We keep getting asked by landlords and machine builders for a small kWh meter to put on one flat, one shop unit or one machine. I'd like you to design it: a single-phase energy meter for the 35 x 7.5 mm DIN rail, wired straight into the supply. It runs at 220 V, 50 Hz, 5(60) A, accuracy class 1, from -25 to +55 °C. It may take two modules (36 mm) and its front has to come through the usual 46 mm slot in the box cover. Keep it under 75 mm deep, and under 100 mm tall even with any rail catch open. We'd plan on 200,000 a year.

The electrician brings copper cable up to 16 mm² and an ordinary screwdriver, size 2 cross or flat, and tightens to 2 N m. He must be able to take the meter off the rail with a screwdriver and no more than 30 N. No finger should reach live metal once it's wired. It has no earth, so the case has to pass 4 kV AC and a 6 kV impulse. It must survive 1.8 kA for half a cycle and use less than 2 W and 10 VA itself. The tenant reads the total off the front, and it has to survive a power cut.

Our test bench counts light flashes. We want to calibrate each meter after it's closed, with no button or data socket for anyone to play with, and opening it later should leave a trace. We're a moulding and stamping shop with hand assembly: screwdrivers and soldering irons on the benches, no ultrasonic welder.

## Design

**What 60 A in 36 mm asks**

Full load is 220 V x 60 A = 13.2 kW. Two poles, each with a supply and a load terminal for 16 mm² cable, have to share 36 mm of width. The circuit needs mains clearances, and the reading has to show through a 46 mm slot. For a 6 kV impulse I want at least 5.5 mm of air between the poles.

Each pole runs straight from top to bottom, live on the left and neutral on the right, with the screws 21 mm apart across and 63.2 mm apart in height. The mains electronics lie behind the bars and the display sits in front, in a nose 45 mm high. A single board beside the bars would widen the meter past two modules. Stacking costs depth instead: the front is 67.4 mm from the back, within the 75 mm allowed.

**Measuring the current**

A current transformer would isolate the circuit, but a load that draws half waves can saturate its core, and nothing here needs isolating because no data terminal or button leaves the case. I choose a shunt, a piece of manganin 14 mm long and 10 x 2 mm in section. Its resistance is 0.43 µΩm x 14 mm / 20 mm² = 300 µΩ, so 60 A gives 18 mV and 1.1 W. A 1.8 kA fault for 10 ms puts in about 10 J, which warms its 2.4 g by roughly 10 K.

The manganin is welded edge to edge between two copper bars of the same section. The sense leads go through holes 3.2 mm from the welds, so 6.4 mm of copper is measured too. That is about 5.5 µΩ, and over a 40 K rise it drifts the reading by about 0.3 %. Calibration can't remove this, so it comes out of the 1 % allowed.

The bars carry 3 A/mm², and 3.75 A/mm² in their 8 mm tongues. The neutral bar can't run straight, because the supply's capacitor stands 17.5 mm and its varistor 19 mm above the power board. I crank it 12 mm forward, which leaves 1.8 mm over the varistor. All the bars are stamped from 2 mm copper and tinned.

**Electronics at mains potential**

With a shunt, the circuit's ground is the live pole. A 50 Hz transformer would put its stray field next to an 18 mV signal, so a capacitor drops the mains. At no more than 40 mA the supply draws 220 x 0.04 = 8.8 VA. A fuse and the varistor stand in front of it.

The display board carries a seven-digit LCD, non-volatile memory for the total, and an LED. At 1600 flashes per kWh, full load gives 5.9 flashes a second, which a bench can count. Calibration comes in as infrared light, through the printed legend to a phototransistor behind a 3 mm port, which the window and the legend keep closed.

**Terminals that don't lean on plastic**

A screw pressing straight on the wire would be simpler, but it cuts strands. Here the M5 screw stands on the copper tongue and draws a folded steel cage forward, which squeezes the wire against the tongue's back. The clamping force, about 2 / (0.2 x 0.005) = 2000 N at 2 N m, closes through steel and copper and never reaches the case.

The cage opens to 8 mm and travels 7.8 mm. Its 1.2 mm strip laps at the front, so the thread is 2.45 mm long, three turns. An apron follows the rising floor and shuts the entry to within 0.8 mm, so a wire can't slip in behind the cage.

Backing out needs care: a screw trapped under the cover could jack the case open. I let it float 1.4 mm under its rim. With the cage on its stop only 0.95 mm of thread overlaps, so the screw lifts out of mesh and turns free. A push with the driver starts it again.

**Holding the rail**

Two fixed hooks reach 2 mm behind the upper lip. Below, a separate acetal slider with a coil spring does the work. A latch moulded into the base would save two pieces, but polycarbonate held bent for years can creep and crack.

The slider moves 3 mm, and its tip then clears the 35.4 mm seat by 0.5 mm. The spring has 0.5 mm wire, a 2.7 mm mean diameter and 14 coils, which gives 2.3 N/mm: 7 N as fitted and 14 N at full stroke. It is 18 mm long as fitted, so that its post stands below the lower case screw's hole. A 13 mm spring would put the post in that hole, which would cut it away and leave the meter loose on the rail. The slider's groove guides the spring past the hole. A wedge on the slider takes up the play behind the lip. The screwdriver slot lies just outside the case.

**The case**

At this volume, base and cover are injection moulded in flame-retardant polycarbonate, with 1.8 mm walls, 1.2 mm ribs and 0.5° of draft. The wire entries, hooks and guides need side cores in the base's mould. The seam has overlapping lips 4.5 mm high, so the surface path through it is 1.8 + 4.5 = 6.3 mm without a gasket.

With no ultrasonic welder, two tapping screws from behind close the case, sunk in towers so that their heads lie 29 mm deep. The cover can't come off with one screw in place, so a label over the upper one is enough to show opening. A clear moulded window is bonded into the nose and covers its openings; the legend film lies on top.

The screws, LCD, LED and phototransistor are bought, except the terminal screws, which are cold headed to our drawing.

**Putting it together**

The shunt is welded to its bars by an outside firm, with an electron beam. Cages slide over the tongues and the screws are started in them. The leads are soldered on the bench, where an iron can reach, and the power board and both poles go into the base together. The board's two screws are driven between the bars. The LCD is soldered to its board, which is screwed into the cover behind the bonded window. Then the display link is plugged in, the cover goes on, the case screws follow, and the slider snaps in with its spring. Calibration and the insulation test come before the label.

**Check against the brief**

- Width: met, 36.0 mm at the seam and less elsewhere. There is no slack, so the mould has to be cut to a minus tolerance.
- Box slot: met, 45 mm in 46 mm.
- Depth: met, 67.5 mm with the label.
- Height: met, 86.1 mm at rest and 89.1 mm with the catch pulled.
- Rail latch and release: to be tested. The spring's post stands 0.2 mm clear of the lower case screw's hole, on the case's end wall. The spring's 14 N, plus friction, is to be tested against 30 N.
- 16 mm² cable: met. The entry is 7.8 x 8 mm, and a conductor about 5 mm thick leaves all the thread engaged.
- Size 2 screwdriver, cross or flat: provided for. The terminal screw has a size 2 type Z (Pozidriv) recess and a 1.2 mm slot, reached through a 6.8 mm rim. Both drivers, and a Phillips, are to be tried at 2 N m.
- 2 N m: missed as drawn, and my main doubt. Taken as a plain beam 8.4 mm long and 7.2 mm wide under an even load, the cage's floor sees 2000 x 8.4 / 8 / (7.2 x 1.2² / 6) = 1.2 GPa, which would bend even hardened strip, and a round wire loads it harder. Its folded corners and the apron relieve it, but I don't know by how much. The lapped front, cut through by the thread, needs the same proof. Even with its ends held rigid the floor would see two thirds of that stress, 0.8 GPa, and the soft steel I've drawn yields below 0.3 GPa. Before release the cage needs thicker, stronger steel without growing wider, with narrower tongues to fit inside it and a longer plain tip on the screw, which must still turn free when backed out. It then has to pass a test at 2 N m: a cage that gives way can leave a cable loose and hot.
- Finger safety: to be tested. The apron lies 4.6 mm behind the outer face, and a backed-out screw head 4.2 mm below its collar.
- 4 kV and 6 kV: to be tested. The cages are 10.2 mm apart. A steel case screw head takes 4.2 mm of that, leaving 6.0 mm of air in all, with moulded walls on both sides of it. With the play of both cages taken up, about 5.5 mm is left, which is just my own limit. On the power board the gaps go down to about 3 mm, and there I rely on the varistor.
- 1.8 kA: the shunt's heating is harmless; the whole meter is to be tested.
- Own use: 8.8 VA at the 40 mA I allow the supply; this and the 2 W are to be measured.
- Class 1 and -25 to +55 °C: to be tested. The bars and shunt add about 1.5 W at 60 A, and there are no vents.
- Total kept through a power cut, flashes, closed calibration and a trace of opening: provided for. Reading and calibrating through the finished front are to be tested.

design.py (build123d, millimetres) builds the pieces and their assembly, and ends with product, the parts list, where each made piece names the folder of its shop programs. Its other words: bodies: what moves as one, the first standing still; joins: how the copies of a body hold; joints: a tree, each at 0 in the pose drawn; after: joints that move first; stops: copies that meet at the end of a range; couples: gears, screws, belts and cables; springs: their two ends; order: each copy with the way it comes from, and how far; show: about six seconds of the product at work; stands: false if it is held, hung or bolted down; mounted: what a wall, door or bench holds; along: threaded on before the wire is fixed; yearly: how many are made in a year; spec: the ratings, loads, sizes and flows of such a product; tools: tool points with their payload; harnesses: wires and cables with their ends, holds and runs, cut to length.

FILE: design.py
from math import copysign

from build123d import *

# The case is drawn on its back: x to the right, y up from its middle, z from the back to the front.

# Case
WIDTH, HEIGHT = 36, 79
SEAM, SHOULDER, FRONT = 30, 43, 67.4
NOSE_H, CROWN_R, EDGE_R = 45, 140, 0.9
WALL, RIB, CORNER_R, ROOM_R, ROOT_R, DRAFT = 1.8, 1.2, 0.5, 0.7, 0.4, 0.5
LIP_T, LIP_H, LIP_PLAY, LIP_LEAD = 0.8, 4.5, 0.15, 0.3  # 6.3 of creepage through the seam
PLAY, LEAD_IN = 0.2, 0.5
BEVEL, PANEL_W, PANEL_H = 1.1, 30, 38.2
VIEW_W, VIEW_H, VIEW_Y = 27, 17.2, 5.6
LED_AT, LED_SPOT = (-2.7, -13.6), 2
LEGEND_W, LEGEND_H = PANEL_W - 2 * PLAY, PANEL_H - 2 * PLAY
LEGEND_T, WINDOW_W, WINDOW_H, WINDOW_T = 0.25, LEGEND_W, LEGEND_H - 2 * PLAY, 1.2  # with room for the window's gate
WINDOW_SEAT = BEVEL + LEGEND_T + WINDOW_T

# Foot for the 35 x 7.5 rail of IEC 60715
RAIL_SEAT, RAIL_FLOOR, RECESS_LOW = 35.4, 5, -20
RAIL_SLOT, HOOK_REACH, HOOK_T, HOOK_W, HOOK_X = 1.2, 2, 2.2, 5, 13

# Terminals
POLE_X, SCREW_Y = 10.5, 31.6
COLLAR_ROOT, COLLAR_D, COLLAR_H, WELL_D, RIM_D = 11, 10.2, 1.8, 7.5, 6.8
NOTCH_W, NOTCH_REACH, LINK_W = 1.1, 4.6, 1.5
PLATE_W, PLATE_T, PLATE_BACK, PLATE_FRONT = 11, 1.1, 22.8, 31.5
DRIVE_W, CROSS_L, CORE_D, RAY_W, RAY_L = 1.2, 5, 3, 1.6, 4.4
HEAD_D, HEAD_H, CROSS_DEPTH, CORE_FOOT, CORE_DEPTH, SLOT_DEPTH = 8, 3.7, 2.7, 2, 3, 1.3
SCREW_TURNS = (-20, 100, 95, 50)
THREAD, PITCH, SHANK, BLANK_D = 5, 0.8, 11.5, 4.5  # ISO metric M5
# On its stop a cage keeps 0.9 of thread, less than the screw's float: backed out further, the screw turns free on its plain tip
DOG_D, DOG_L, FLOAT, SLEEVE_D = 3.8, 1.8, 1.4, 9
CAGE_W, CAGE_T, CAGE_R, CAGE_ROOM, CAGE_IN, CAGE_OUT = 10.8, 1.2, 0.6, 10.3, 5.8, 3.8
APRON_Y, APRON_H, CAGE_PLAY, LAP_GAP, STOP_T = 3.2, 7, 0.3, 0.05, 1.5
CAGE_NUT = 2 * CAGE_T + LAP_GAP
GRIP_L, GRIP_W, GRIP_DEPTH, GRIP_YS = 4.6, 0.6, 0.2, (-0.2, -2.7)
# The entry takes 25 mm2 bare and the insulation of 16 mm2; the finger of IEC 60529 enters 3.7, the apron lies 4.6 deep
MOUTH_W, MOUTH_H, MOUTH_R, MOUTH_Z, FLARE = 7.8, 8, 1.5, 14, 0.6
TRAVEL, RAISED = 7.8, 1.5
POCKET_W, POCKET_L = CAGE_W + 2 * CAGE_PLAY, CAGE_IN + CAGE_OUT + 2 * CAGE_PLAY
POCKET_R = 0.3  # clears the cage's square corners
POCKET_Y = SCREW_Y + (CAGE_OUT - CAGE_IN) / 2
THROAT_W, THROAT_L = MOUTH_W + 2 * PLAY, HEIGHT - 2 * (WALL + SCREW_Y + CAGE_OUT)
ROOM_W, ROOM_H = WIDTH - 2 * WALL, 2 * (POCKET_Y - RIB) - POCKET_L
BAY_W = 2 * (POLE_X - RIB) - POCKET_W
TERMINALS = [(x, y) for y in (SCREW_Y, -SCREW_Y) for x in (-POLE_X, POLE_X)]
OUTWARD = [Location((x, y, 0), 0 if y > 0 else 180) for x, y in TERMINALS]  # each with its y toward the wire entry

# Current paths: 60 A in 10 x 2 copper; 14 mm of manganin give 300 micro-ohms
BAR_W, BAR_T, BAR_R, BAR_SHOULDER, TONGUE_W, BAR_END, SHUNT_L = 10, 2, 0.4, 24, 8, 35, 14
CRANK, CRANK_Y, DROPPER_H, VARISTOR_H = 12, 20.5, 17.5, 19  # the neutral bar bridges the supply's capacitor and varistor
TAG_W, TAG_L, TAG_HOLE, TAG_X = 5.4, 2, 1.6, 6.3  # each lead is hooked through its own hole, then soldered
SENSE_TAG_Y, LIVE_TAG_Y, NEUTRAL_TAG_Y, LEAD_R = 10.2, 14.9, 5, 0.7
BAR_Z = MOUTH_Z + MOUTH_H
RIM_Z = BAR_Z + BAR_T + SHANK + HEAD_H + FLOAT

# Rail latch
STROKE, SLIDER_W, SLIDER_T, SLIDER_END = 3, 18, 1.8, -45.5
NOSE_L, NOSE_REACH, NOSE_LAND, CATCH_L, WEDGE_H = 4.3, 2.5, 0.4, 1, 0.9
SPINE_W, GROOVE_W, GUIDE_GAP, GUIDE_L, BLADE_SLOT, PULL_BAR = 7.4, 4.2, 10.4, 16, 2, 3
ARM_T, ARM_L, BARB, BARB_L = 1.6, 13, 1, 2.6
SPRING_D, SPRING_WIRE, SPRING_L, SPRING_FREE, SPRING_COILS = 3.2, 0.5, 18, 21.2, 14
POST_W, POST_T, POST_H = 3.4, 1.5, 3.2
NOSE_TIP = NOSE_REACH - RAIL_SEAT / 2
SPRING_Y, SPRING_Z = NOSE_TIP - NOSE_L, (PLAY + RIB + RAIL_FLOOR) / 2
BARB_Y = -39.3

# Boards and their screws
BOARD_W, BOARD_T, BOARD_R, POWER_H, DISPLAY_H, POWER_Z, DISPLAY_Z = 31, 1.6, 1, 47, 40.4, 11.6, 54.8
POWER_SCREWS, DISPLAY_SCREWS = [(-2.2, 20.5), (-1, -20.5)], [(-10, 18), (10, -17.6)]
POWER_RESTS, DISPLAY_RESTS, REST_L = [(x, y) for x in (-15.5, 15.5) for y in (-16, 16)], [(12, 20), (-12, -20)], 3
BOSS_D, PILOT_D, PILOT_DEPTH, CLEAR_D = 4.6, 1.85, 5.5, 2.5
TOWER_Y, TOWER_D, TOWER_TOP, TOWER_SEAT, TOWER_BORE, TOWER_CORE = 34, 6.8, 34, 31.2, 4.7, 6.6
TAPPING_D, TAPPING_L, CASE_SCREW_L, TAPPING_HEAD_D, TAPPING_HEAD_H, TAPPING_POINT = 2.2, 6.5, 9.5, 4.2, 1.8, 1.8
TOWERS = [(0, TOWER_Y), (0, -TOWER_Y)]
NEUTRAL_PAD, LIVE_PAD, SENSE_PADS, POWER_LINK, DISPLAY_LINK = (2.1, 20.6), (-12.8, 14), (-4.6, 4.6), (-0.6, -5.5), (-4, 16.5)
IR_AT, IR_PORT = (3, -15.2), 3  # the closed meter is calibrated by infrared light through the legend film
LINK = ["+3V3", "GND", "WRITE", "READ", "PULSE"]
SEAL_W, SEAL_H, SEAL_T = 16, 8.6, 0.1

# Display: 6 + 1 digits, four commons
LCD_W, LCD_H, LCD_T, LCD_PLATE, LCD_LEDGE, LCD_Y = 30, 21.5, 2.8, 1.3, 2.5, 4.25
LCD_PINS, LCD_PITCH, LCD_PIN_OUT, LCD_PIN_L, LCD_PIN_W, LCD_PIN_T, LCD_HOLE = 18, 1.5, 1.3, 6, 0.5, 0.3, 0.8
SPACER_W, SPACER_H, SPACER_T, SPACER_Y = 26, 4, 3, 12.3
LCD_Z = DISPLAY_Z + BOARD_T + SPACER_T
LCD_ROW, LCD_ROW_Y = [(n - (LCD_PINS - 1) / 2) * LCD_PITCH for n in range(LCD_PINS)], LCD_Y - LCD_H / 2 - LCD_PIN_OUT

ON_FLOOR = (Align.CENTER, Align.CENTER, Align.MIN)


def block(w, h, z_from, z_to, r=CORNER_R):
    """A rounded block that narrows by the draft from z_from to z_to."""
    with BuildPart() as part:
        with BuildSketch(Plane((0, 0, z_from), x_dir=(1, 0, 0), z_dir=(0, 0, z_to - z_from))):
            RectangleRounded(w, h, r) if r else Rectangle(w, h)
        extrude(amount=abs(z_to - z_from), taper=DRAFT)
    return part.part


def room(w, h, z_from, z_to):
    """A drafted hollow with rounded corners and a rounded floor."""
    with BuildPart() as part:
        add(block(w, h, z_from, z_to, ROOM_R))
        fillet(part.faces().sort_by_distance((0, 0, z_to))[0].edges(), ROOT_R)
    return part.part


def peg(d, z_from, z_to):
    """A round peg that narrows by the draft from z_from to z_to."""
    with BuildPart() as part:
        with BuildSketch(Plane((0, 0, z_from), x_dir=(1, 0, 0), z_dir=(0, 0, z_to - z_from))):
            Circle(d / 2)
        extrude(amount=abs(z_to - z_from), taper=DRAFT)
    return part.part


def crown(depth):
    """All that lies deeper than this under the nose's curved face."""
    with BuildPart() as part:
        with Locations((0, 0, FRONT - CROWN_R)):
            Cylinder(CROWN_R - depth, 2 * WIDTH, rotation=(0, 90, 0))
    return part.part


def pocket(z_from, z_to):
    """The room in which a cage slides, and the throat between it and the wire entry."""
    with BuildPart() as part:
        with Locations((0, POCKET_Y - SCREW_Y)):
            add(block(POCKET_W, POCKET_L, z_from, z_to, 0))
        fillet(part.edges() - part.faces().sort_by_distance((0, 0, z_from))[0].edges(), POCKET_R)
        with Locations((0, CAGE_OUT)):
            add(room(THROAT_W, THROAT_L, z_from, z_to))
    return part.part


def mouth():
    """A flared wire entry, placed from its screw's axis."""
    face = Plane((0, HEIGHT / 2 - SCREW_Y, MOUTH_Z + MOUTH_H / 2), x_dir=(1, 0, 0), z_dir=(0, -1, 0))
    with BuildPart() as part:
        with BuildSketch(face.offset(FLARE)) as throat:
            RectangleRounded(MOUTH_W, MOUTH_H, MOUTH_R)
        extrude(amount=WALL - FLARE + PLAY, taper=DRAFT)
        with BuildSketch(face):
            offset(throat.sketch_local, FLARE)
        extrude(amount=FLARE, taper=45)
    return part.part


def make_base():
    floor, step = RAIL_FLOOR + WALL, SEAM - LIP_H
    recess_h, recess_y = RAIL_SEAT / 2 - RECESS_LOW, (RAIL_SEAT / 2 + RECESS_LOW) / 2
    channel_w, lip_t = SLIDER_W + 2 * PLAY, RAIL_FLOOR - SLIDER_T - 2 * PLAY
    with BuildPart() as rooms:
        add(room(ROOM_W, ROOM_H, step, WALL))
        add(room(BAY_W, 2 * (TOWER_Y - RIB) - TOWER_CORE, step, WALL))
        with Locations(*OUTWARD):
            add(pocket(step, WALL))
            add(block(STOP_T, POCKET_L + THROAT_L - RIB, 0, MOUTH_Z - CAGE_T, 0), mode=Mode.SUBTRACT)  # stop for the open cage
            with Locations((0, APRON_Y - CAGE_T / 2 - CAGE_PLAY / 2)):  # slit for its apron
                add(block(2 * STOP_T, CAGE_T + CAGE_R + 2 * CAGE_PLAY, MOUTH_Z, floor, 0))
        with Locations((0, recess_y)):  # the floor steps over the rail and the latch
            add(block(2 * WIDTH, recess_h + 2 * WALL, 0, floor), mode=Mode.SUBTRACT)
        with Locations((0, -HEIGHT / 2)):
            add(block(channel_w + 2 * WALL, HEIGHT, 0, floor), mode=Mode.SUBTRACT)
        with Locations(*POWER_SCREWS):
            add(peg(BOSS_D + PLAY, 0, POWER_Z), mode=Mode.SUBTRACT)
        with Locations(*POWER_RESTS):
            add(block(REST_L, RIB, RAIL_FLOOR, POWER_Z, 0), mode=Mode.SUBTRACT)
    with BuildPart() as base:
        add(block(WIDTH, HEIGHT, SEAM, 0, 0))
        with Locations((0, recess_y)):
            add(block(2 * WIDTH, recess_h, 0, RAIL_FLOOR), mode=Mode.SUBTRACT)
        roots = base.edges().filter_by(Axis.X).group_by(Axis.Z)[1]
        fillet([e for e in base.edges() if e.center().Z < step and e not in roots], EDGE_R)
        # Plates in front of the supply entries, which lap over the cover
        with Locations((-POLE_X, HEIGHT / 2), (POLE_X, HEIGHT / 2)):
            add(block(PLATE_W, 2 * PLATE_T, PLATE_FRONT, PLATE_BACK))
        with Locations((0, 0, SEAM)):
            Box(WIDTH, HEIGHT + 2 * LIP_PLAY, LIP_H, align=ON_FLOOR, mode=Mode.SUBTRACT)
        add(block(WIDTH - 2 * LIP_T, HEIGHT - 2 * LIP_T, SEAM, step), mode=Mode.SUBTRACT)
        add(rooms.part, mode=Mode.SUBTRACT)
        for place, bottom in zip(POWER_SCREWS, (WALL + RIB, POWER_Z - PILOT_DEPTH)):  # the upper boss is taller, and cored deeper
            with Locations(place):
                add(peg(PILOT_D, POWER_Z, bottom), mode=Mode.SUBTRACT)
        # Hooks behind the rail's upper lip, and seats under its lower one
        top, face = RAIL_SEAT / 2, RAIL_FLOOR - RAIL_SLOT
        with BuildSketch(Plane.YZ.offset(HOOK_X), Plane.YZ.offset(-HOOK_X)):
            Polygon((top + RIB, face), (top - HOOK_REACH + LEAD_IN, face), (top - HOOK_REACH, face - LEAD_IN),
                    (top - HOOK_REACH, face - HOOK_T), (top + RIB, face - HOOK_T), align=None)
            Polygon((RECESS_LOW - RIB, RIB), (RECESS_LOW, RIB), (-top, lip_t), (-top, RAIL_FLOOR), (RECESS_LOW - RIB, RAIL_FLOOR), align=None)
        extrude(amount=HOOK_W / 2, both=True)
        # T-slot for the slider, whose nose stops on its lips, and the post for its spring, below the case screw's hole
        with Locations((0, -HEIGHT / 2)):
            add(block(channel_w, HEIGHT, 0, RAIL_FLOOR), mode=Mode.SUBTRACT)
        with BuildSketch():
            with Locations((0, SPRING_Y - STROKE - GUIDE_L / 2)):
                Rectangle(channel_w + RIB, GUIDE_L)
                Rectangle(GUIDE_GAP, HEIGHT, mode=Mode.SUBTRACT)
        extrude(amount=lip_t)
        with Locations((0, SPRING_Y - SPRING_L - POST_T / 2)):
            add(block(POST_W, POST_T, RAIL_FLOOR, RAIL_FLOOR - POST_H, 0))
        # Wire entries, and slots for the bars
        with Locations(*OUTWARD):
            add(mouth(), mode=Mode.SUBTRACT)
        with Locations((-POLE_X, 0), (POLE_X, 0)):
            add(block(TONGUE_W + 2 * PLAY, 2 * SCREW_Y, step, BAR_Z, 0), mode=Mode.SUBTRACT)
        # Towers that sink the case screws away from the live parts
        with Locations(*TOWERS):
            add(peg(TOWER_D, step, TOWER_TOP))
            add(block(TOWER_CORE, TOWER_CORE, 0, step - WALL, ROOM_R), mode=Mode.SUBTRACT)
            add(peg(TOWER_BORE, step - WALL, TOWER_SEAT), mode=Mode.SUBTRACT)
            Hole(CLEAR_D / 2)
    return base.part


def make_cover():
    ceiling, lip = SHOULDER - WALL, SEAM - LIP_H + LIP_PLAY
    board_face = DISPLAY_Z + BOARD_T
    with BuildPart() as rooms:
        add(block(ROOM_W, NOSE_H - 2 * WALL + PLAY, lip, FRONT, ROOM_R))
        add(crown(WINDOW_SEAT + RIB), mode=Mode.INTERSECT)
        for x, y in DISPLAY_SCREWS:  # bosses, joined to the nose's end walls
            with Locations((x, y + copysign(BOSS_D / 2, y))):
                add(block(BOSS_D + PLAY, 2 * BOSS_D + PLAY, FRONT, board_face, BOSS_D / 2), mode=Mode.SUBTRACT)
        with Locations(*DISPLAY_RESTS):
            add(block(RIB, REST_L, FRONT, board_face, 0), mode=Mode.SUBTRACT)
        add(room(ROOM_W, ROOM_H, lip, ceiling))
        add(room(BAY_W, HEIGHT - 2 * WALL, lip, ceiling))
        with Locations(*OUTWARD):
            add(pocket(lip, ceiling))
            add(peg(SLEEVE_D, ceiling, RIM_Z), mode=Mode.SUBTRACT)  # its rim traps the screw's head
        with Locations(*TOWERS):
            add(peg(BOSS_D, ceiling, TOWER_TOP), mode=Mode.SUBTRACT)
    with BuildPart() as recess:
        Box(PANEL_W, PANEL_H, FRONT + WALL, align=ON_FLOOR)
        add(crown(WINDOW_SEAT), mode=Mode.SUBTRACT)
    with BuildPart() as cover:
        Box(2 * WIDTH, 2 * HEIGHT, SHOULDER, align=ON_FLOOR)
        add(block(2 * WIDTH, NOSE_H, SHOULDER, FRONT + WALL, 0))
        add(block(WIDTH, HEIGHT, SEAM, FRONT + WALL, 0), mode=Mode.INTERSECT)
        add(crown(0), mode=Mode.INTERSECT)
        roots = cover.edges().filter_by(Axis.X).sort_by_distance((0, 0, SHOULDER))[:2]
        fillet([e for e in cover.edges() if e.center().Z > SEAM + 1 and e not in roots], EDGE_R)
        add(recess.part, mode=Mode.SUBTRACT)
        chamfer(cover.faces().sort_by(Axis.Z)[-1].inner_wires()[0].edges(), BEVEL)
        add(block(WIDTH - 2 * (LIP_T + LIP_PLAY), HEIGHT - 2 * (LIP_T + LIP_PLAY), SEAM, lip))
        chamfer(cover.edges().group_by(Axis.Z)[0], LIP_LEAD)
        # Collars round the screw wells, each pair joined by a rib
        with Locations(*[(x, y, SHOULDER) for x, y in TERMINALS]):
            Cone(COLLAR_ROOT / 2, COLLAR_D / 2, COLLAR_H, align=ON_FLOOR)
        with BuildSketch(Plane.XY.offset(SHOULDER)):
            with Locations((0, SCREW_Y), (0, -SCREW_Y)):
                Rectangle(2 * POLE_X, LINK_W)
        extrude(amount=COLLAR_H, taper=3)
        add(rooms.part, mode=Mode.SUBTRACT)
        # Screw wells and their notches
        with Locations(*[(x, y, RIM_Z) for x, y in TERMINALS]):
            Cone(RIM_D / 2, WELL_D / 2, SHOULDER + COLLAR_H - RIM_Z, align=ON_FLOOR, mode=Mode.SUBTRACT)
        with BuildSketch(Plane.XY.offset(SHOULDER)):
            with Locations(*[(x, y - NOTCH_REACH / 2) for x, y in TERMINALS]):
                SlotOverall(NOTCH_REACH, NOTCH_W, rotation=90)
            # Display opening, LED spot and infrared port
            with Locations((0, VIEW_Y)):
                Rectangle(VIEW_W, VIEW_H)
            with Locations(LED_AT):
                Circle(LED_SPOT / 2)
            with Locations(IR_AT):
                Circle(IR_PORT / 2)
        extrude(amount=FRONT, mode=Mode.SUBTRACT)
        # Tabs that hold the bars down in the base's slots
        with Locations(*[(x, copysign(ROOM_H + RIB, y) / 2) for x, y in TERMINALS]):
            add(block(TONGUE_W, RIB, lip, BAR_Z + BAR_T + PLAY, 0))
        with Locations(*TOWERS):
            add(peg(PILOT_D, TOWER_TOP, ceiling), mode=Mode.SUBTRACT)
        with Locations(*DISPLAY_SCREWS):
            add(peg(PILOT_D, board_face, board_face + PILOT_DEPTH), mode=Mode.SUBTRACT)
    return cover.part


def pane(w, h, thickness, depth):
    """A curved plate in the nose's recess, with its face this far under the crown."""
    with BuildPart() as part:
        with BuildSketch():
            RectangleRounded(w, h, CORNER_R)
        extrude(amount=FRONT)
        add(crown(depth), mode=Mode.INTERSECT)
        add(crown(depth + thickness), mode=Mode.SUBTRACT)
    return part.part


def make_window():
    return pane(WINDOW_W, WINDOW_H, WINDOW_T, BEVEL + LEGEND_T)


def make_legend_plate():
    with BuildPart() as legend:
        add(pane(LEGEND_W, LEGEND_H, LEGEND_T, BEVEL))
        with BuildSketch():
            with Locations((0, VIEW_Y)):
                Rectangle(VIEW_W, VIEW_H)
            with Locations(LED_AT):
                Circle(LED_SPOT / 2)
        extrude(amount=FRONT, mode=Mode.SUBTRACT)
    return legend.part


def make_rail_slider():
    top, face = RAIL_FLOOR - PLAY, RAIL_FLOOR - RAIL_SLOT
    head, heel, side = -RAIL_SEAT / 2 - PLAY, SPRING_Y + PLAY, SLIDER_W / 2
    arm = side - ARM_T
    with BuildPart() as slider:
        with BuildSketch(Plane.XY.offset(top - SLIDER_T)):  # flanges and barbed arms
            Polygon((0, head), (0, BARB_Y), (arm - RIB, BARB_Y), (arm - RIB, BARB_Y + ARM_L), (arm, BARB_Y + ARM_L),
                    (arm, BARB_Y - BARB_L), (side - PLAY, BARB_Y - BARB_L), (side + BARB, BARB_Y - LEAD_IN), (side + BARB, BARB_Y),
                    (side, BARB_Y), (side, head), align=None)
            mirror(about=Plane.YZ)
        extrude(amount=SLIDER_T)
        with Locations((0, (heel + SLIDER_END) / 2)):
            add(block(SPINE_W, heel - SLIDER_END, top, PLAY, 0))
        with BuildSketch(Plane.YZ):  # nose: the rail's lip rides up its ramp, and the spring then drives its wedge behind the lip
            Polygon((SPRING_Y, PLAY), (-RAIL_SEAT / 2, PLAY), (NOSE_TIP, face - NOSE_LAND), (NOSE_TIP, face), (NOSE_TIP - CATCH_L, face),
                    (-RAIL_SEAT / 2, face + WEDGE_H), (SPRING_Y, face + WEDGE_H), align=None)
        extrude(amount=side, both=True)
        with Locations((0, SPRING_Y - HEIGHT / 4)):  # groove for the spring and the base's post
            add(block(GROOVE_W, HEIGHT / 2, top, PLAY + RIB, 0), mode=Mode.SUBTRACT)
        with Locations((0, SLIDER_END + PULL_BAR + BLADE_SLOT / 2)):  # slot for a 3.5 mm screwdriver
            Box(GROOVE_W - PLAY, BLADE_SLOT, RAIL_FLOOR, mode=Mode.SUBTRACT)
    return slider.part


def make_slider_spring():
    with BuildPart() as spring:
        Cylinder(SPRING_D / 2, SPRING_L, align=ON_FLOOR)
        Hole(SPRING_D / 2 - SPRING_WIRE)
    return spring.part


def cross_recess():
    """For a size 2 driver of ISO 8764 type Z: four wings, and four ribs between them."""
    with BuildSketch() as recess:
        for turn in (0, 90):
            Rectangle(CROSS_L, DRIVE_W, rotation=turn)
            Polygon((RAY_L / 2, 0), (0, RAY_W / 2), (-RAY_L / 2, 0), (0, -RAY_W / 2), rotation=turn + 45, align=None)
    return recess.sketch


def make_terminal_screw():
    top = SHANK + HEAD_H
    with BuildPart() as screw:
        with BuildSketch(Plane.XZ) as half:
            Polygon((0, 0), (DOG_D / 2, 0), (DOG_D / 2, DOG_L - LEAD_IN), (THREAD / 2, DOG_L), (THREAD / 2, SHANK - PITCH),
                    (BLANK_D / 2, SHANK - PITCH), (BLANK_D / 2, SHANK), (HEAD_D / 2, SHANK), (HEAD_D / 2, top),
                    (CORE_D / 2, top), (CORE_FOOT / 2, top - CROSS_DEPTH), (0, top - CORE_DEPTH), align=None)
            fillet([v for v in half.vertices() if v.X > DOG_D / 2 and v.Y >= SHANK], PLAY)
        revolve(axis=Axis.Z)
        with BuildSketch(Plane.XY.offset(top)):
            add(cross_recess())
        extrude(amount=-CROSS_DEPTH, mode=Mode.SUBTRACT)
        with Locations((0, 0, top)):
            Box(HEAD_D, DRIVE_W, 2 * SLOT_DEPTH, mode=Mode.SUBTRACT)
    return screw.part


def make_clamp_cage():
    """One folded strip: both ends lap to carry the thread, and an apron shuts the entry behind the rising floor."""
    side, flat, bend = (CAGE_W - CAGE_T) / 2, CAGE_W / 2 - CAGE_T - CAGE_R, CAGE_R + CAGE_T / 2
    floor, inner, outer = -CAGE_T / 2, CAGE_ROOM + CAGE_T / 2, CAGE_ROOM + CAGE_NUT - CAGE_T / 2
    root, apron = APRON_Y - CAGE_T - CAGE_R, APRON_Y - CAGE_T / 2
    with BuildPart() as cage:
        with BuildLine(Plane.XZ.offset((CAGE_IN - CAGE_OUT) / 2)) as ring:
            FilletPolyline((flat, inner), (-side, inner), (-side, floor), (side, floor), (side, outer), (-side, outer), radius=bend)
        with BuildSketch(Plane(ring.line @ 0, x_dir=(0, 1, 0), z_dir=ring.line % 0)):
            Rectangle(CAGE_IN + CAGE_OUT, CAGE_T)
        sweep()
        with Locations((0, root)):  # relief beside the apron
            Box(CAGE_W, CAGE_OUT, 2 * (CAGE_R + CAGE_T), align=(Align.CENTER, Align.MIN, Align.CENTER), mode=Mode.SUBTRACT)
        with BuildLine(Plane.YZ):
            FilletPolyline((0, floor), (apron, floor), (apron, -APRON_H), radius=bend)
        with BuildSketch(Plane.XZ):
            with Locations((0, floor)):
                Rectangle(2 * flat, CAGE_T)
        sweep()
        with Locations(*[(0, y) for y in GRIP_YS]):  # coined grooves that bite the wire
            Box(GRIP_L, GRIP_W, 2 * GRIP_DEPTH, mode=Mode.SUBTRACT)
        with Locations((0, 0, CAGE_ROOM)):
            Cylinder(THREAD / 2, CAGE_NUT, align=ON_FLOOR, mode=Mode.SUBTRACT)
    return cage.part


def bar(way, holes):
    """The outline of a pole: a tongue at each end, shoulders between the case's inner walls, and a pierced solder tag on one side."""
    with BuildSketch() as outline:
        Rectangle(TONGUE_W, 2 * BAR_END)
        Rectangle(BAR_W, 2 * BAR_SHOULDER)
        with Locations((way * BAR_W / 2, (holes[0] + holes[-1]) / 2)):
            Rectangle(2 * TAG_L, holes[-1] - holes[0] + TAG_W)
        fillet(outline.vertices(), BAR_R)
        with Locations(*[(way * (POLE_X - TAG_X), y) for y in holes]):
            Circle(TAG_HOLE / 2, mode=Mode.SUBTRACT)
    return outline.sketch


def make_neutral_bar():
    half = [(CRANK_Y, CRANK + BAR_T / 2), (CRANK_Y, BAR_T / 2), (BAR_END, BAR_T / 2)]
    with BuildPart() as neutral:
        with BuildLine(Plane.YZ) as path:
            FilletPolyline(*[(-y, z) for y, z in reversed(half)], *half, radius=1.5 * BAR_T)
        with BuildSketch(Plane(path.line @ 0, x_dir=(1, 0, 0), z_dir=path.line % 0)):
            Rectangle(2 * BAR_W, BAR_T)
        sweep()
        extrude(bar(-1, [NEUTRAL_TAG_Y]), CRANK + BAR_T, mode=Mode.INTERSECT)
    return neutral.part


def make_live_bar():
    with BuildPart() as live:
        extrude(bar(1, [SENSE_TAG_Y, LIVE_TAG_Y]), BAR_T)
        split(bisect_by=Plane.ZX.offset(SHUNT_L / 2))
    return live.part


def make_shunt():
    with BuildPart() as shunt:
        Box(BAR_W, SHUNT_L, BAR_T, align=ON_FLOOR)
    return shunt.part


def board(height, screws):
    with BuildPart() as part:
        with BuildSketch():
            RectangleRounded(BOARD_W, height, BOARD_R)
            with Locations(*screws):
                Circle(CLEAR_D / 2, mode=Mode.SUBTRACT)
        extrude(amount=BOARD_T)
    return part.part


def make_power_board():
    return board(POWER_H, POWER_SCREWS)


def make_display_board():
    with BuildPart() as display:
        add(board(DISPLAY_H, DISPLAY_SCREWS))
        with Locations(*[(x, LCD_ROW_Y) for x in LCD_ROW]):
            Hole(LCD_HOLE / 2)
    return display.part


def make_lcd_spacer():
    with BuildPart() as spacer:
        with BuildSketch():
            RectangleRounded(SPACER_W, SPACER_H, CORNER_R)
        extrude(amount=SPACER_T)
    return spacer.part


def make_tamper_label():
    with BuildPart() as label:
        with BuildSketch():
            RectangleRounded(SEAL_W, SEAL_H, CORNER_R)
        extrude(amount=SEAL_T)
    return label.part


def make_lcd_glass():
    with BuildPart() as glass:
        Box(LCD_W, LCD_H, LCD_T, align=ON_FLOOR)
        with Locations((0, (LCD_LEDGE - LCD_H) / 2, LCD_PLATE)):  # the rear plate's contact ledge
            Box(LCD_W, LCD_LEDGE, LCD_T, align=ON_FLOOR, mode=Mode.SUBTRACT)
    return glass.part


def make_lcd_pins():
    edge, t = -LCD_H / 2, LCD_PIN_T
    jaw, leg = edge + LCD_LEDGE / 2, edge - LCD_PIN_OUT
    with BuildPart() as pins:
        with BuildSketch(*[Plane.YZ.offset(x) for x in LCD_ROW]):
            Polygon((jaw, LCD_PLATE), (jaw, LCD_PLATE + t), (leg - t / 2, LCD_PLATE + t), (leg - t / 2, -LCD_PIN_L), (leg + t / 2, -LCD_PIN_L),
                    (leg + t / 2, -t), (jaw, -t), (jaw, 0), (edge, 0), (edge, LCD_PLATE), align=None)
        extrude(amount=LCD_PIN_W / 2, both=True)
    return pins.part


def pan_head_screw(length):
    with BuildPart() as screw:
        Cylinder(TAPPING_HEAD_D / 2, TAPPING_HEAD_H, align=ON_FLOOR)
        fillet(screw.edges().sort_by(Axis.Z)[-1], 0.7)
        with Locations((0, 0, TAPPING_POINT - length)):
            Cylinder(TAPPING_D / 2, length - TAPPING_POINT, align=ON_FLOOR)
        with Locations((0, 0, -length)):
            Cone(0.2, TAPPING_D / 2, TAPPING_POINT, align=ON_FLOOR)
        with Locations(*[Location((0, 0, TAPPING_HEAD_H), turn) for turn in (0, 90)]):
            Box(TAPPING_D, 0.5, 2, mode=Mode.SUBTRACT)
    return screw.part


def make_tapping_screw():
    return pan_head_screw(TAPPING_L)


def make_case_screw():
    return pan_head_screw(CASE_SCREW_L)


# The case stands upright, its front toward -y
CASE = Location((0, 0, -SLIDER_END), (90, 0, 0))
FORWARD, BACK, UP, DOWN = [0, -1, 0], [0, 1, 0], [0, 0, 1], [0, 0, -1]


def at(x, y, z):
    """A point of the case in the product's frame."""
    return [x, -z, y - SLIDER_END]


if __name__ == "__main__":
    cage, screw, live_bar = make_clamp_cage(), make_terminal_screw(), make_live_bar()
    tapping = make_tapping_screw()
    assembly = Compound(children=[
        CASE * make_base(),  # Base-1
        CASE * make_cover(),  # Cover-1
        CASE * make_window(),  # Window-1
        CASE * make_legend_plate(),  # Legend plate-1
        CASE * make_rail_slider(),  # Rail slider-1
        CASE * Location((0, SPRING_Y, SPRING_Z), (90, 0, 0)) * make_slider_spring(),  # Slider spring-1
        *[CASE * place * Location((0, 0, MOUTH_Z + RAISED)) * cage for place in OUTWARD],  # Clamp cage
        *[CASE * Location((x, y, BAR_Z + BAR_T), turn) * screw for (x, y), turn in zip(TERMINALS, SCREW_TURNS)],  # Terminal screw
        CASE * Location((-POLE_X, 0, BAR_Z)) * live_bar,  # Live bar-1
        CASE * Location((-POLE_X, 0, BAR_Z + BAR_T), (180, 0, 0)) * live_bar,  # Live bar-2
        CASE * Location((-POLE_X, 0, BAR_Z)) * make_shunt(),  # Shunt-1
        CASE * Location((POLE_X, 0, BAR_Z)) * make_neutral_bar(),  # Neutral bar-1
        CASE * Location((0, 0, POWER_Z)) * make_power_board(),  # Power board-1
        CASE * Location((0, 0, DISPLAY_Z)) * make_display_board(),  # Display board-1
        CASE * Location((0, SPACER_Y, LCD_Z - SPACER_T)) * make_lcd_spacer(),  # LCD spacer-1
        CASE * Location((0, LCD_Y, LCD_Z)) * make_lcd_glass(),  # LCD glass-1
        CASE * Location((0, LCD_Y, LCD_Z)) * make_lcd_pins(),  # LCD pins-1
        *[CASE * Location((x, y, POWER_Z + BOARD_T)) * tapping for x, y in POWER_SCREWS],  # Tapping screw
        *[CASE * Location((x, y, DISPLAY_Z), (180, 0, 0)) * tapping for x, y in DISPLAY_SCREWS],  # Tapping screw
        *[CASE * Location((x, y, TOWER_SEAT), (180, 0, 0)) * make_case_screw() for x, y in TOWERS],  # Case screw
        CASE * Location((0, TOWER_Y, -SEAL_T)) * make_tamper_label(),  # Tamper label-1
    ])

LCD = "segment LCD glass 7 digits, 18 pins at 1.5, 30 x 21.5, 3 V"
OPEN, SHUT, TURN = -RAISED, TRAVEL - RAISED, 360 / PITCH
CLAMPS = list(enumerate(TERMINALS, 1))


def clamp_steps(upper, lower):
    return [{"put": [f"Clamp cage-{upper}"], "from": UP, "travel": 15}, {"put": [f"Clamp cage-{lower}"], "from": DOWN, "travel": 15},
            {"put": [f"Terminal screw-{upper}", f"Terminal screw-{lower}"], "from": FORWARD, "travel": 10}]


product = {
    "name": "Single-phase DIN rail energy meter",
    "yearly": 200000,
    "pieces": {
        "Base": {"folder": "base", "material": "PC V0", "finish": "white plastic"},
        "Cover": {"folder": "cover", "material": "PC V0", "finish": "white plastic"},
        "Window": {"folder": "window", "material": "PC", "finish": "clear"},
        "Legend plate": {"folder": "legend_plate", "material": "polyester film", "finish": "white plastic"},
        "Rail slider": {"folder": "rail_slider", "material": "acetal (POM)", "finish": "white plastic"},
        "Slider spring": {"folder": "slider_spring", "material": "spring steel", "finish": "spring steel"},
        "Clamp cage": {"folder": "clamp_cage", "material": "steel DC01", "finish": "zinc steel",
                       "threads": [{"male": False, "d": THREAD, "pitch": PITCH, "from": [0, 0, CAGE_ROOM], "to": [0, 0, CAGE_ROOM + CAGE_NUT]}]},
        "Terminal screw": {"folder": "terminal_screw", "material": "bolt steel 23MnB4", "finish": "brass-yellow passivated",
                           "threads": [{"male": True, "d": THREAD, "pitch": PITCH, "from": [0, 0, DOG_L], "to": [0, 0, SHANK - PITCH]}]},
        "Live bar": {"folder": "live_bar", "material": "copper ETP", "finish": "tin"},
        "Shunt": {"folder": "shunt", "material": "manganin copper alloy", "finish": "manganin copper alloy"},
        "Neutral bar": {"folder": "neutral_bar", "material": "copper ETP", "finish": "tin"},
        "Power board": {"folder": "power_board", "material": "FR4", "finish": "green"},
        "Display board": {"folder": "display_board", "material": "FR4", "finish": "green"},
        "LCD spacer": {"folder": "lcd_spacer", "material": "foam", "finish": "black foam"},
        "Tamper label": {"folder": "tamper_label", "material": "polyester film", "finish": "white plastic"},
        "LCD glass": {"bought": LCD, "material": "glass", "finish": "#8e928a plastic", "grams": 4.2},
        "LCD pins": {"bought": LCD, "material": "tinned bronze", "finish": "tin", "grams": 0.4},
        "Tapping screw": {"bought": f"TAPPING {TAPPING_D}x{TAPPING_L}"},
        "Case screw": {"bought": f"TAPPING {TAPPING_D}x{CASE_SCREW_L}"},
    },
    "bodies": {"case": ["Base-1"], "slider": ["Rail slider-1"],
               **{f"screw {n}": [f"Terminal screw-{n}"] for n, _ in CLAMPS}, **{f"cage {n}": [f"Clamp cage-{n}"] for n, _ in CLAMPS}},
    "joins": [
        ["Shunt-1", "Live bar-1", "weld"], ["Shunt-1", "Live bar-2", "weld"],  # electron beam, edge to edge
        ["Window-1", "Cover-1", "glue"], ["Legend plate-1", "Window-1", "glue"], ["Tamper label-1", "Base-1", "glue"],
        ["LCD spacer-1", "Display board-1", "glue"], ["LCD glass-1", "LCD spacer-1", "glue"], ["LCD pins-1", "Display board-1", "solder"],
        ["Rail slider-1", "Base-1", "snap"],  # the barbs only keep it in its guides, where it still slides
    ],
    "joints": [
        {"name": "latch", "type": "slide", "on": "case", "moves": "slider", "at": at(0, SPRING_Y, SPRING_Z), "axis": DOWN, "range": [0, STROKE]},
        # A screw has no bearing in the case: it runs in its cage and floats between tongue and rim
        *[{"name": f"tighten {n}", "type": "hinge", "on": "case", "moves": f"screw {n}", "at": at(x, y, SHOULDER), "axis": BACK, "range": [OPEN * TURN, SHUT * TURN]} for n, (x, y) in CLAMPS],
        *[{"name": f"clamp {n}", "type": "slide", "on": "case", "moves": f"cage {n}", "at": at(x, y, BAR_Z), "axis": FORWARD, "range": [OPEN, SHUT]} for n, (x, y) in CLAMPS],
    ],
    "couples": [{"follows": f"clamp {n}", "drive": f"tighten {n}", "ratio": PITCH / 360, "between": [f"Clamp cage-{n}", f"Terminal screw-{n}"]} for n, _ in CLAMPS],
    "stops": [
        *[{"joint": "latch", "at": end, "between": ["Rail slider-1", "Base-1"]} for end in (0, STROKE)],
        *[{"joint": f"clamp {n}", "at": OPEN, "between": [f"Clamp cage-{n}", "Base-1"]} for n, _ in CLAMPS],  # here the thread runs out
        # Only an empty clamp closes this far; in use the wire stops it
        *[{"joint": f"clamp {n}", "at": SHUT, "between": [f"Clamp cage-{n}", tongue]}
          for n, tongue in enumerate(["Live bar-1", "Neutral bar-1", "Live bar-2", "Neutral bar-1"], 1)],
    ],
    "springs": [{"copy": "Slider spring-1", "from": ["case", at(0, SPRING_Y - SPRING_L, SPRING_Z)], "to": ["slider", at(0, SPRING_Y, SPRING_Z)]}],
    "order": [
        {"put": ["Base-1"]},
        {"group": "live pole", "steps": [{"put": ["Shunt-1"]}, {"put": ["Live bar-1"], "from": UP, "travel": 10},
                                         {"put": ["Live bar-2"], "from": DOWN, "travel": 10}, *clamp_steps(1, 3)]},
        {"group": "neutral pole", "steps": [{"put": ["Neutral bar-1"]}, *clamp_steps(2, 4)]},
        # Board and poles are wired on the bench and lowered in together; the board's screws are driven between the bars
        {"put": ["Power board-1", "@live pole", "@neutral pole"], "from": FORWARD, "travel": 35},
        {"put": ["Tapping screw-1", "Tapping screw-2"], "from": FORWARD, "travel": 35},
        {"group": "display", "steps": [{"put": ["Display board-1"]}, {"put": ["LCD spacer-1"], "from": FORWARD, "travel": 10},
                                       {"put": ["LCD glass-1", "LCD pins-1"], "from": FORWARD, "travel": 15}]},
        {"group": "front", "steps": [{"put": ["Cover-1"]}, {"put": ["Window-1"], "from": FORWARD, "travel": 10},
                                     {"put": ["Legend plate-1"], "from": FORWARD, "travel": 10}, {"put": ["@display"], "from": BACK, "travel": 40},
                                     {"put": ["Tapping screw-3", "Tapping screw-4"], "from": BACK, "travel": 40}]},
        {"put": ["@front"], "from": FORWARD, "travel": 25},
        {"put": ["Case screw-1", "Case screw-2"], "from": BACK, "travel": 45},
        {"group": "rail latch", "steps": [{"put": ["Rail slider-1"]}, {"put": ["Slider spring-1"], "from": FORWARD, "travel": 10}]},
        {"put": ["@rail latch"], "path": [[0, 0, 25], [0, 10, 0]]},
        {"put": ["Tamper label-1"], "from": BACK, "travel": 10},
    ],
    "harnesses": [
        {"name": "Sense pair", "after": "Power board-1",
         "ends": {"board": {"board": "Power board-1", "ref": "J3"},
                  "in": {"on": "Live bar-1", "by": "solder", "at": at(-TAG_X, SENSE_TAG_Y, BAR_Z + BAR_T + LEAD_R), "out": DOWN},
                  "out": {"on": "Live bar-2", "by": "solder", "at": at(-TAG_X, -SENSE_TAG_Y, BAR_Z + BAR_T + LEAD_R), "out": UP}},
         "holds": {"fork": {"at": at(-TAG_X, -1, 29.5), "along": FORWARD}},
         "runs": [["in", 12, "fork"], ["out", 10, "fork"], {"via": ["fork", 29, at(-4, 5.5, 28), "board"], "cover": "twisted"}],
         "wires": [["SENSE_P", "out.1", "board.2", "AWG26 silicone red", 0.001], ["SENSE_N", "in.1", "board.1", "AWG26 silicone white", 0.001]]},
        {"name": "Live lead", "after": "Power board-1",
         "ends": {"board": {"board": "Power board-1", "ref": "J2"},
                  "bar": {"on": "Live bar-1", "by": "solder", "at": at(-TAG_X, LIVE_TAG_Y, BAR_Z - LEAD_R), "out": UP}},
         "runs": [["bar", 24, "board"]], "wires": [["L>GND", "bar.1", "board.1", "AWG24 silicone brown", 0.04]]},
        {"name": "Neutral lead", "after": "Power board-1",
         "ends": {"board": {"board": "Power board-1", "ref": "J1"},
                  "bar": {"on": "Neutral bar-1", "by": "solder", "at": at(TAG_X, NEUTRAL_TAG_Y, BAR_Z + BAR_T + CRANK + LEAD_R), "out": UP}},
         "runs": [["bar", 35, at(2.5, 19, 33), "board"]], "wires": [["N", "bar.1", "board.1", "AWG24 silicone blue", 0.04]]},
        {"name": "Display link", "after": "Tapping screw-1",
         "ends": {"power": {"board": "Power board-1", "ref": "J4"}, "display": {"board": "Display board-1", "ref": "J1"}},
         "runs": [{"via": ["power", 80, at(0, -10, 34), at(-4, -14, 45), at(-8, 2, 44), "display"], "cover": "twisted"}],  # its slack lies in the nose, away from the bars
         "wires": [[net, f"power.{n}", f"display.{n}", f"AWG28 silicone {colour}", 0.01]
                   for n, (net, colour) in enumerate(zip(LINK, ["red", "black", "yellow", "white", "orange"]), 1)]},
    ],
    "show": [
        {"move": {"latch": STROKE}, "seconds": 0.6}, {"move": {"latch": 0}, "seconds": 0.3},
        {"move": {f"tighten {n}": OPEN * TURN for n, _ in CLAMPS}, "seconds": 1},
        {"move": {f"tighten {n}": SHUT * TURN for n, _ in CLAMPS}, "seconds": 2.5},
        {"light": True, "seconds": 0.5}, {"light": False, "seconds": 0.5}, {"light": True, "seconds": 0.5},
    ],
    "stands": False,
    "mounted": ["Base-1"],
    "spec": {
        "mates": [["Base-1", "DIN foot"]],
        "swap": {"pull": FORWARD, "grip": "Cover-1", "release": "latch", "live": False, "tools": True},
        "volts": 220, "amps": 60, "hz": 50, "ka": 1.8, "bil_kv": 6, "watts_lost": 2.3, "cooling": "AN", "ip": 20,
        "celsius": [-25, 55], "size": [WIDTH, FRONT, None], "grams": 130,
        "work": [{"drive": "tighten 1", "by": "hand", "out": "clamp 1", "travel": TRAVEL}],
        "loads": [{"joint": "tighten 1", "newton_metres": 2}, {"joint": "latch", "newtons": 30}],
    },
}
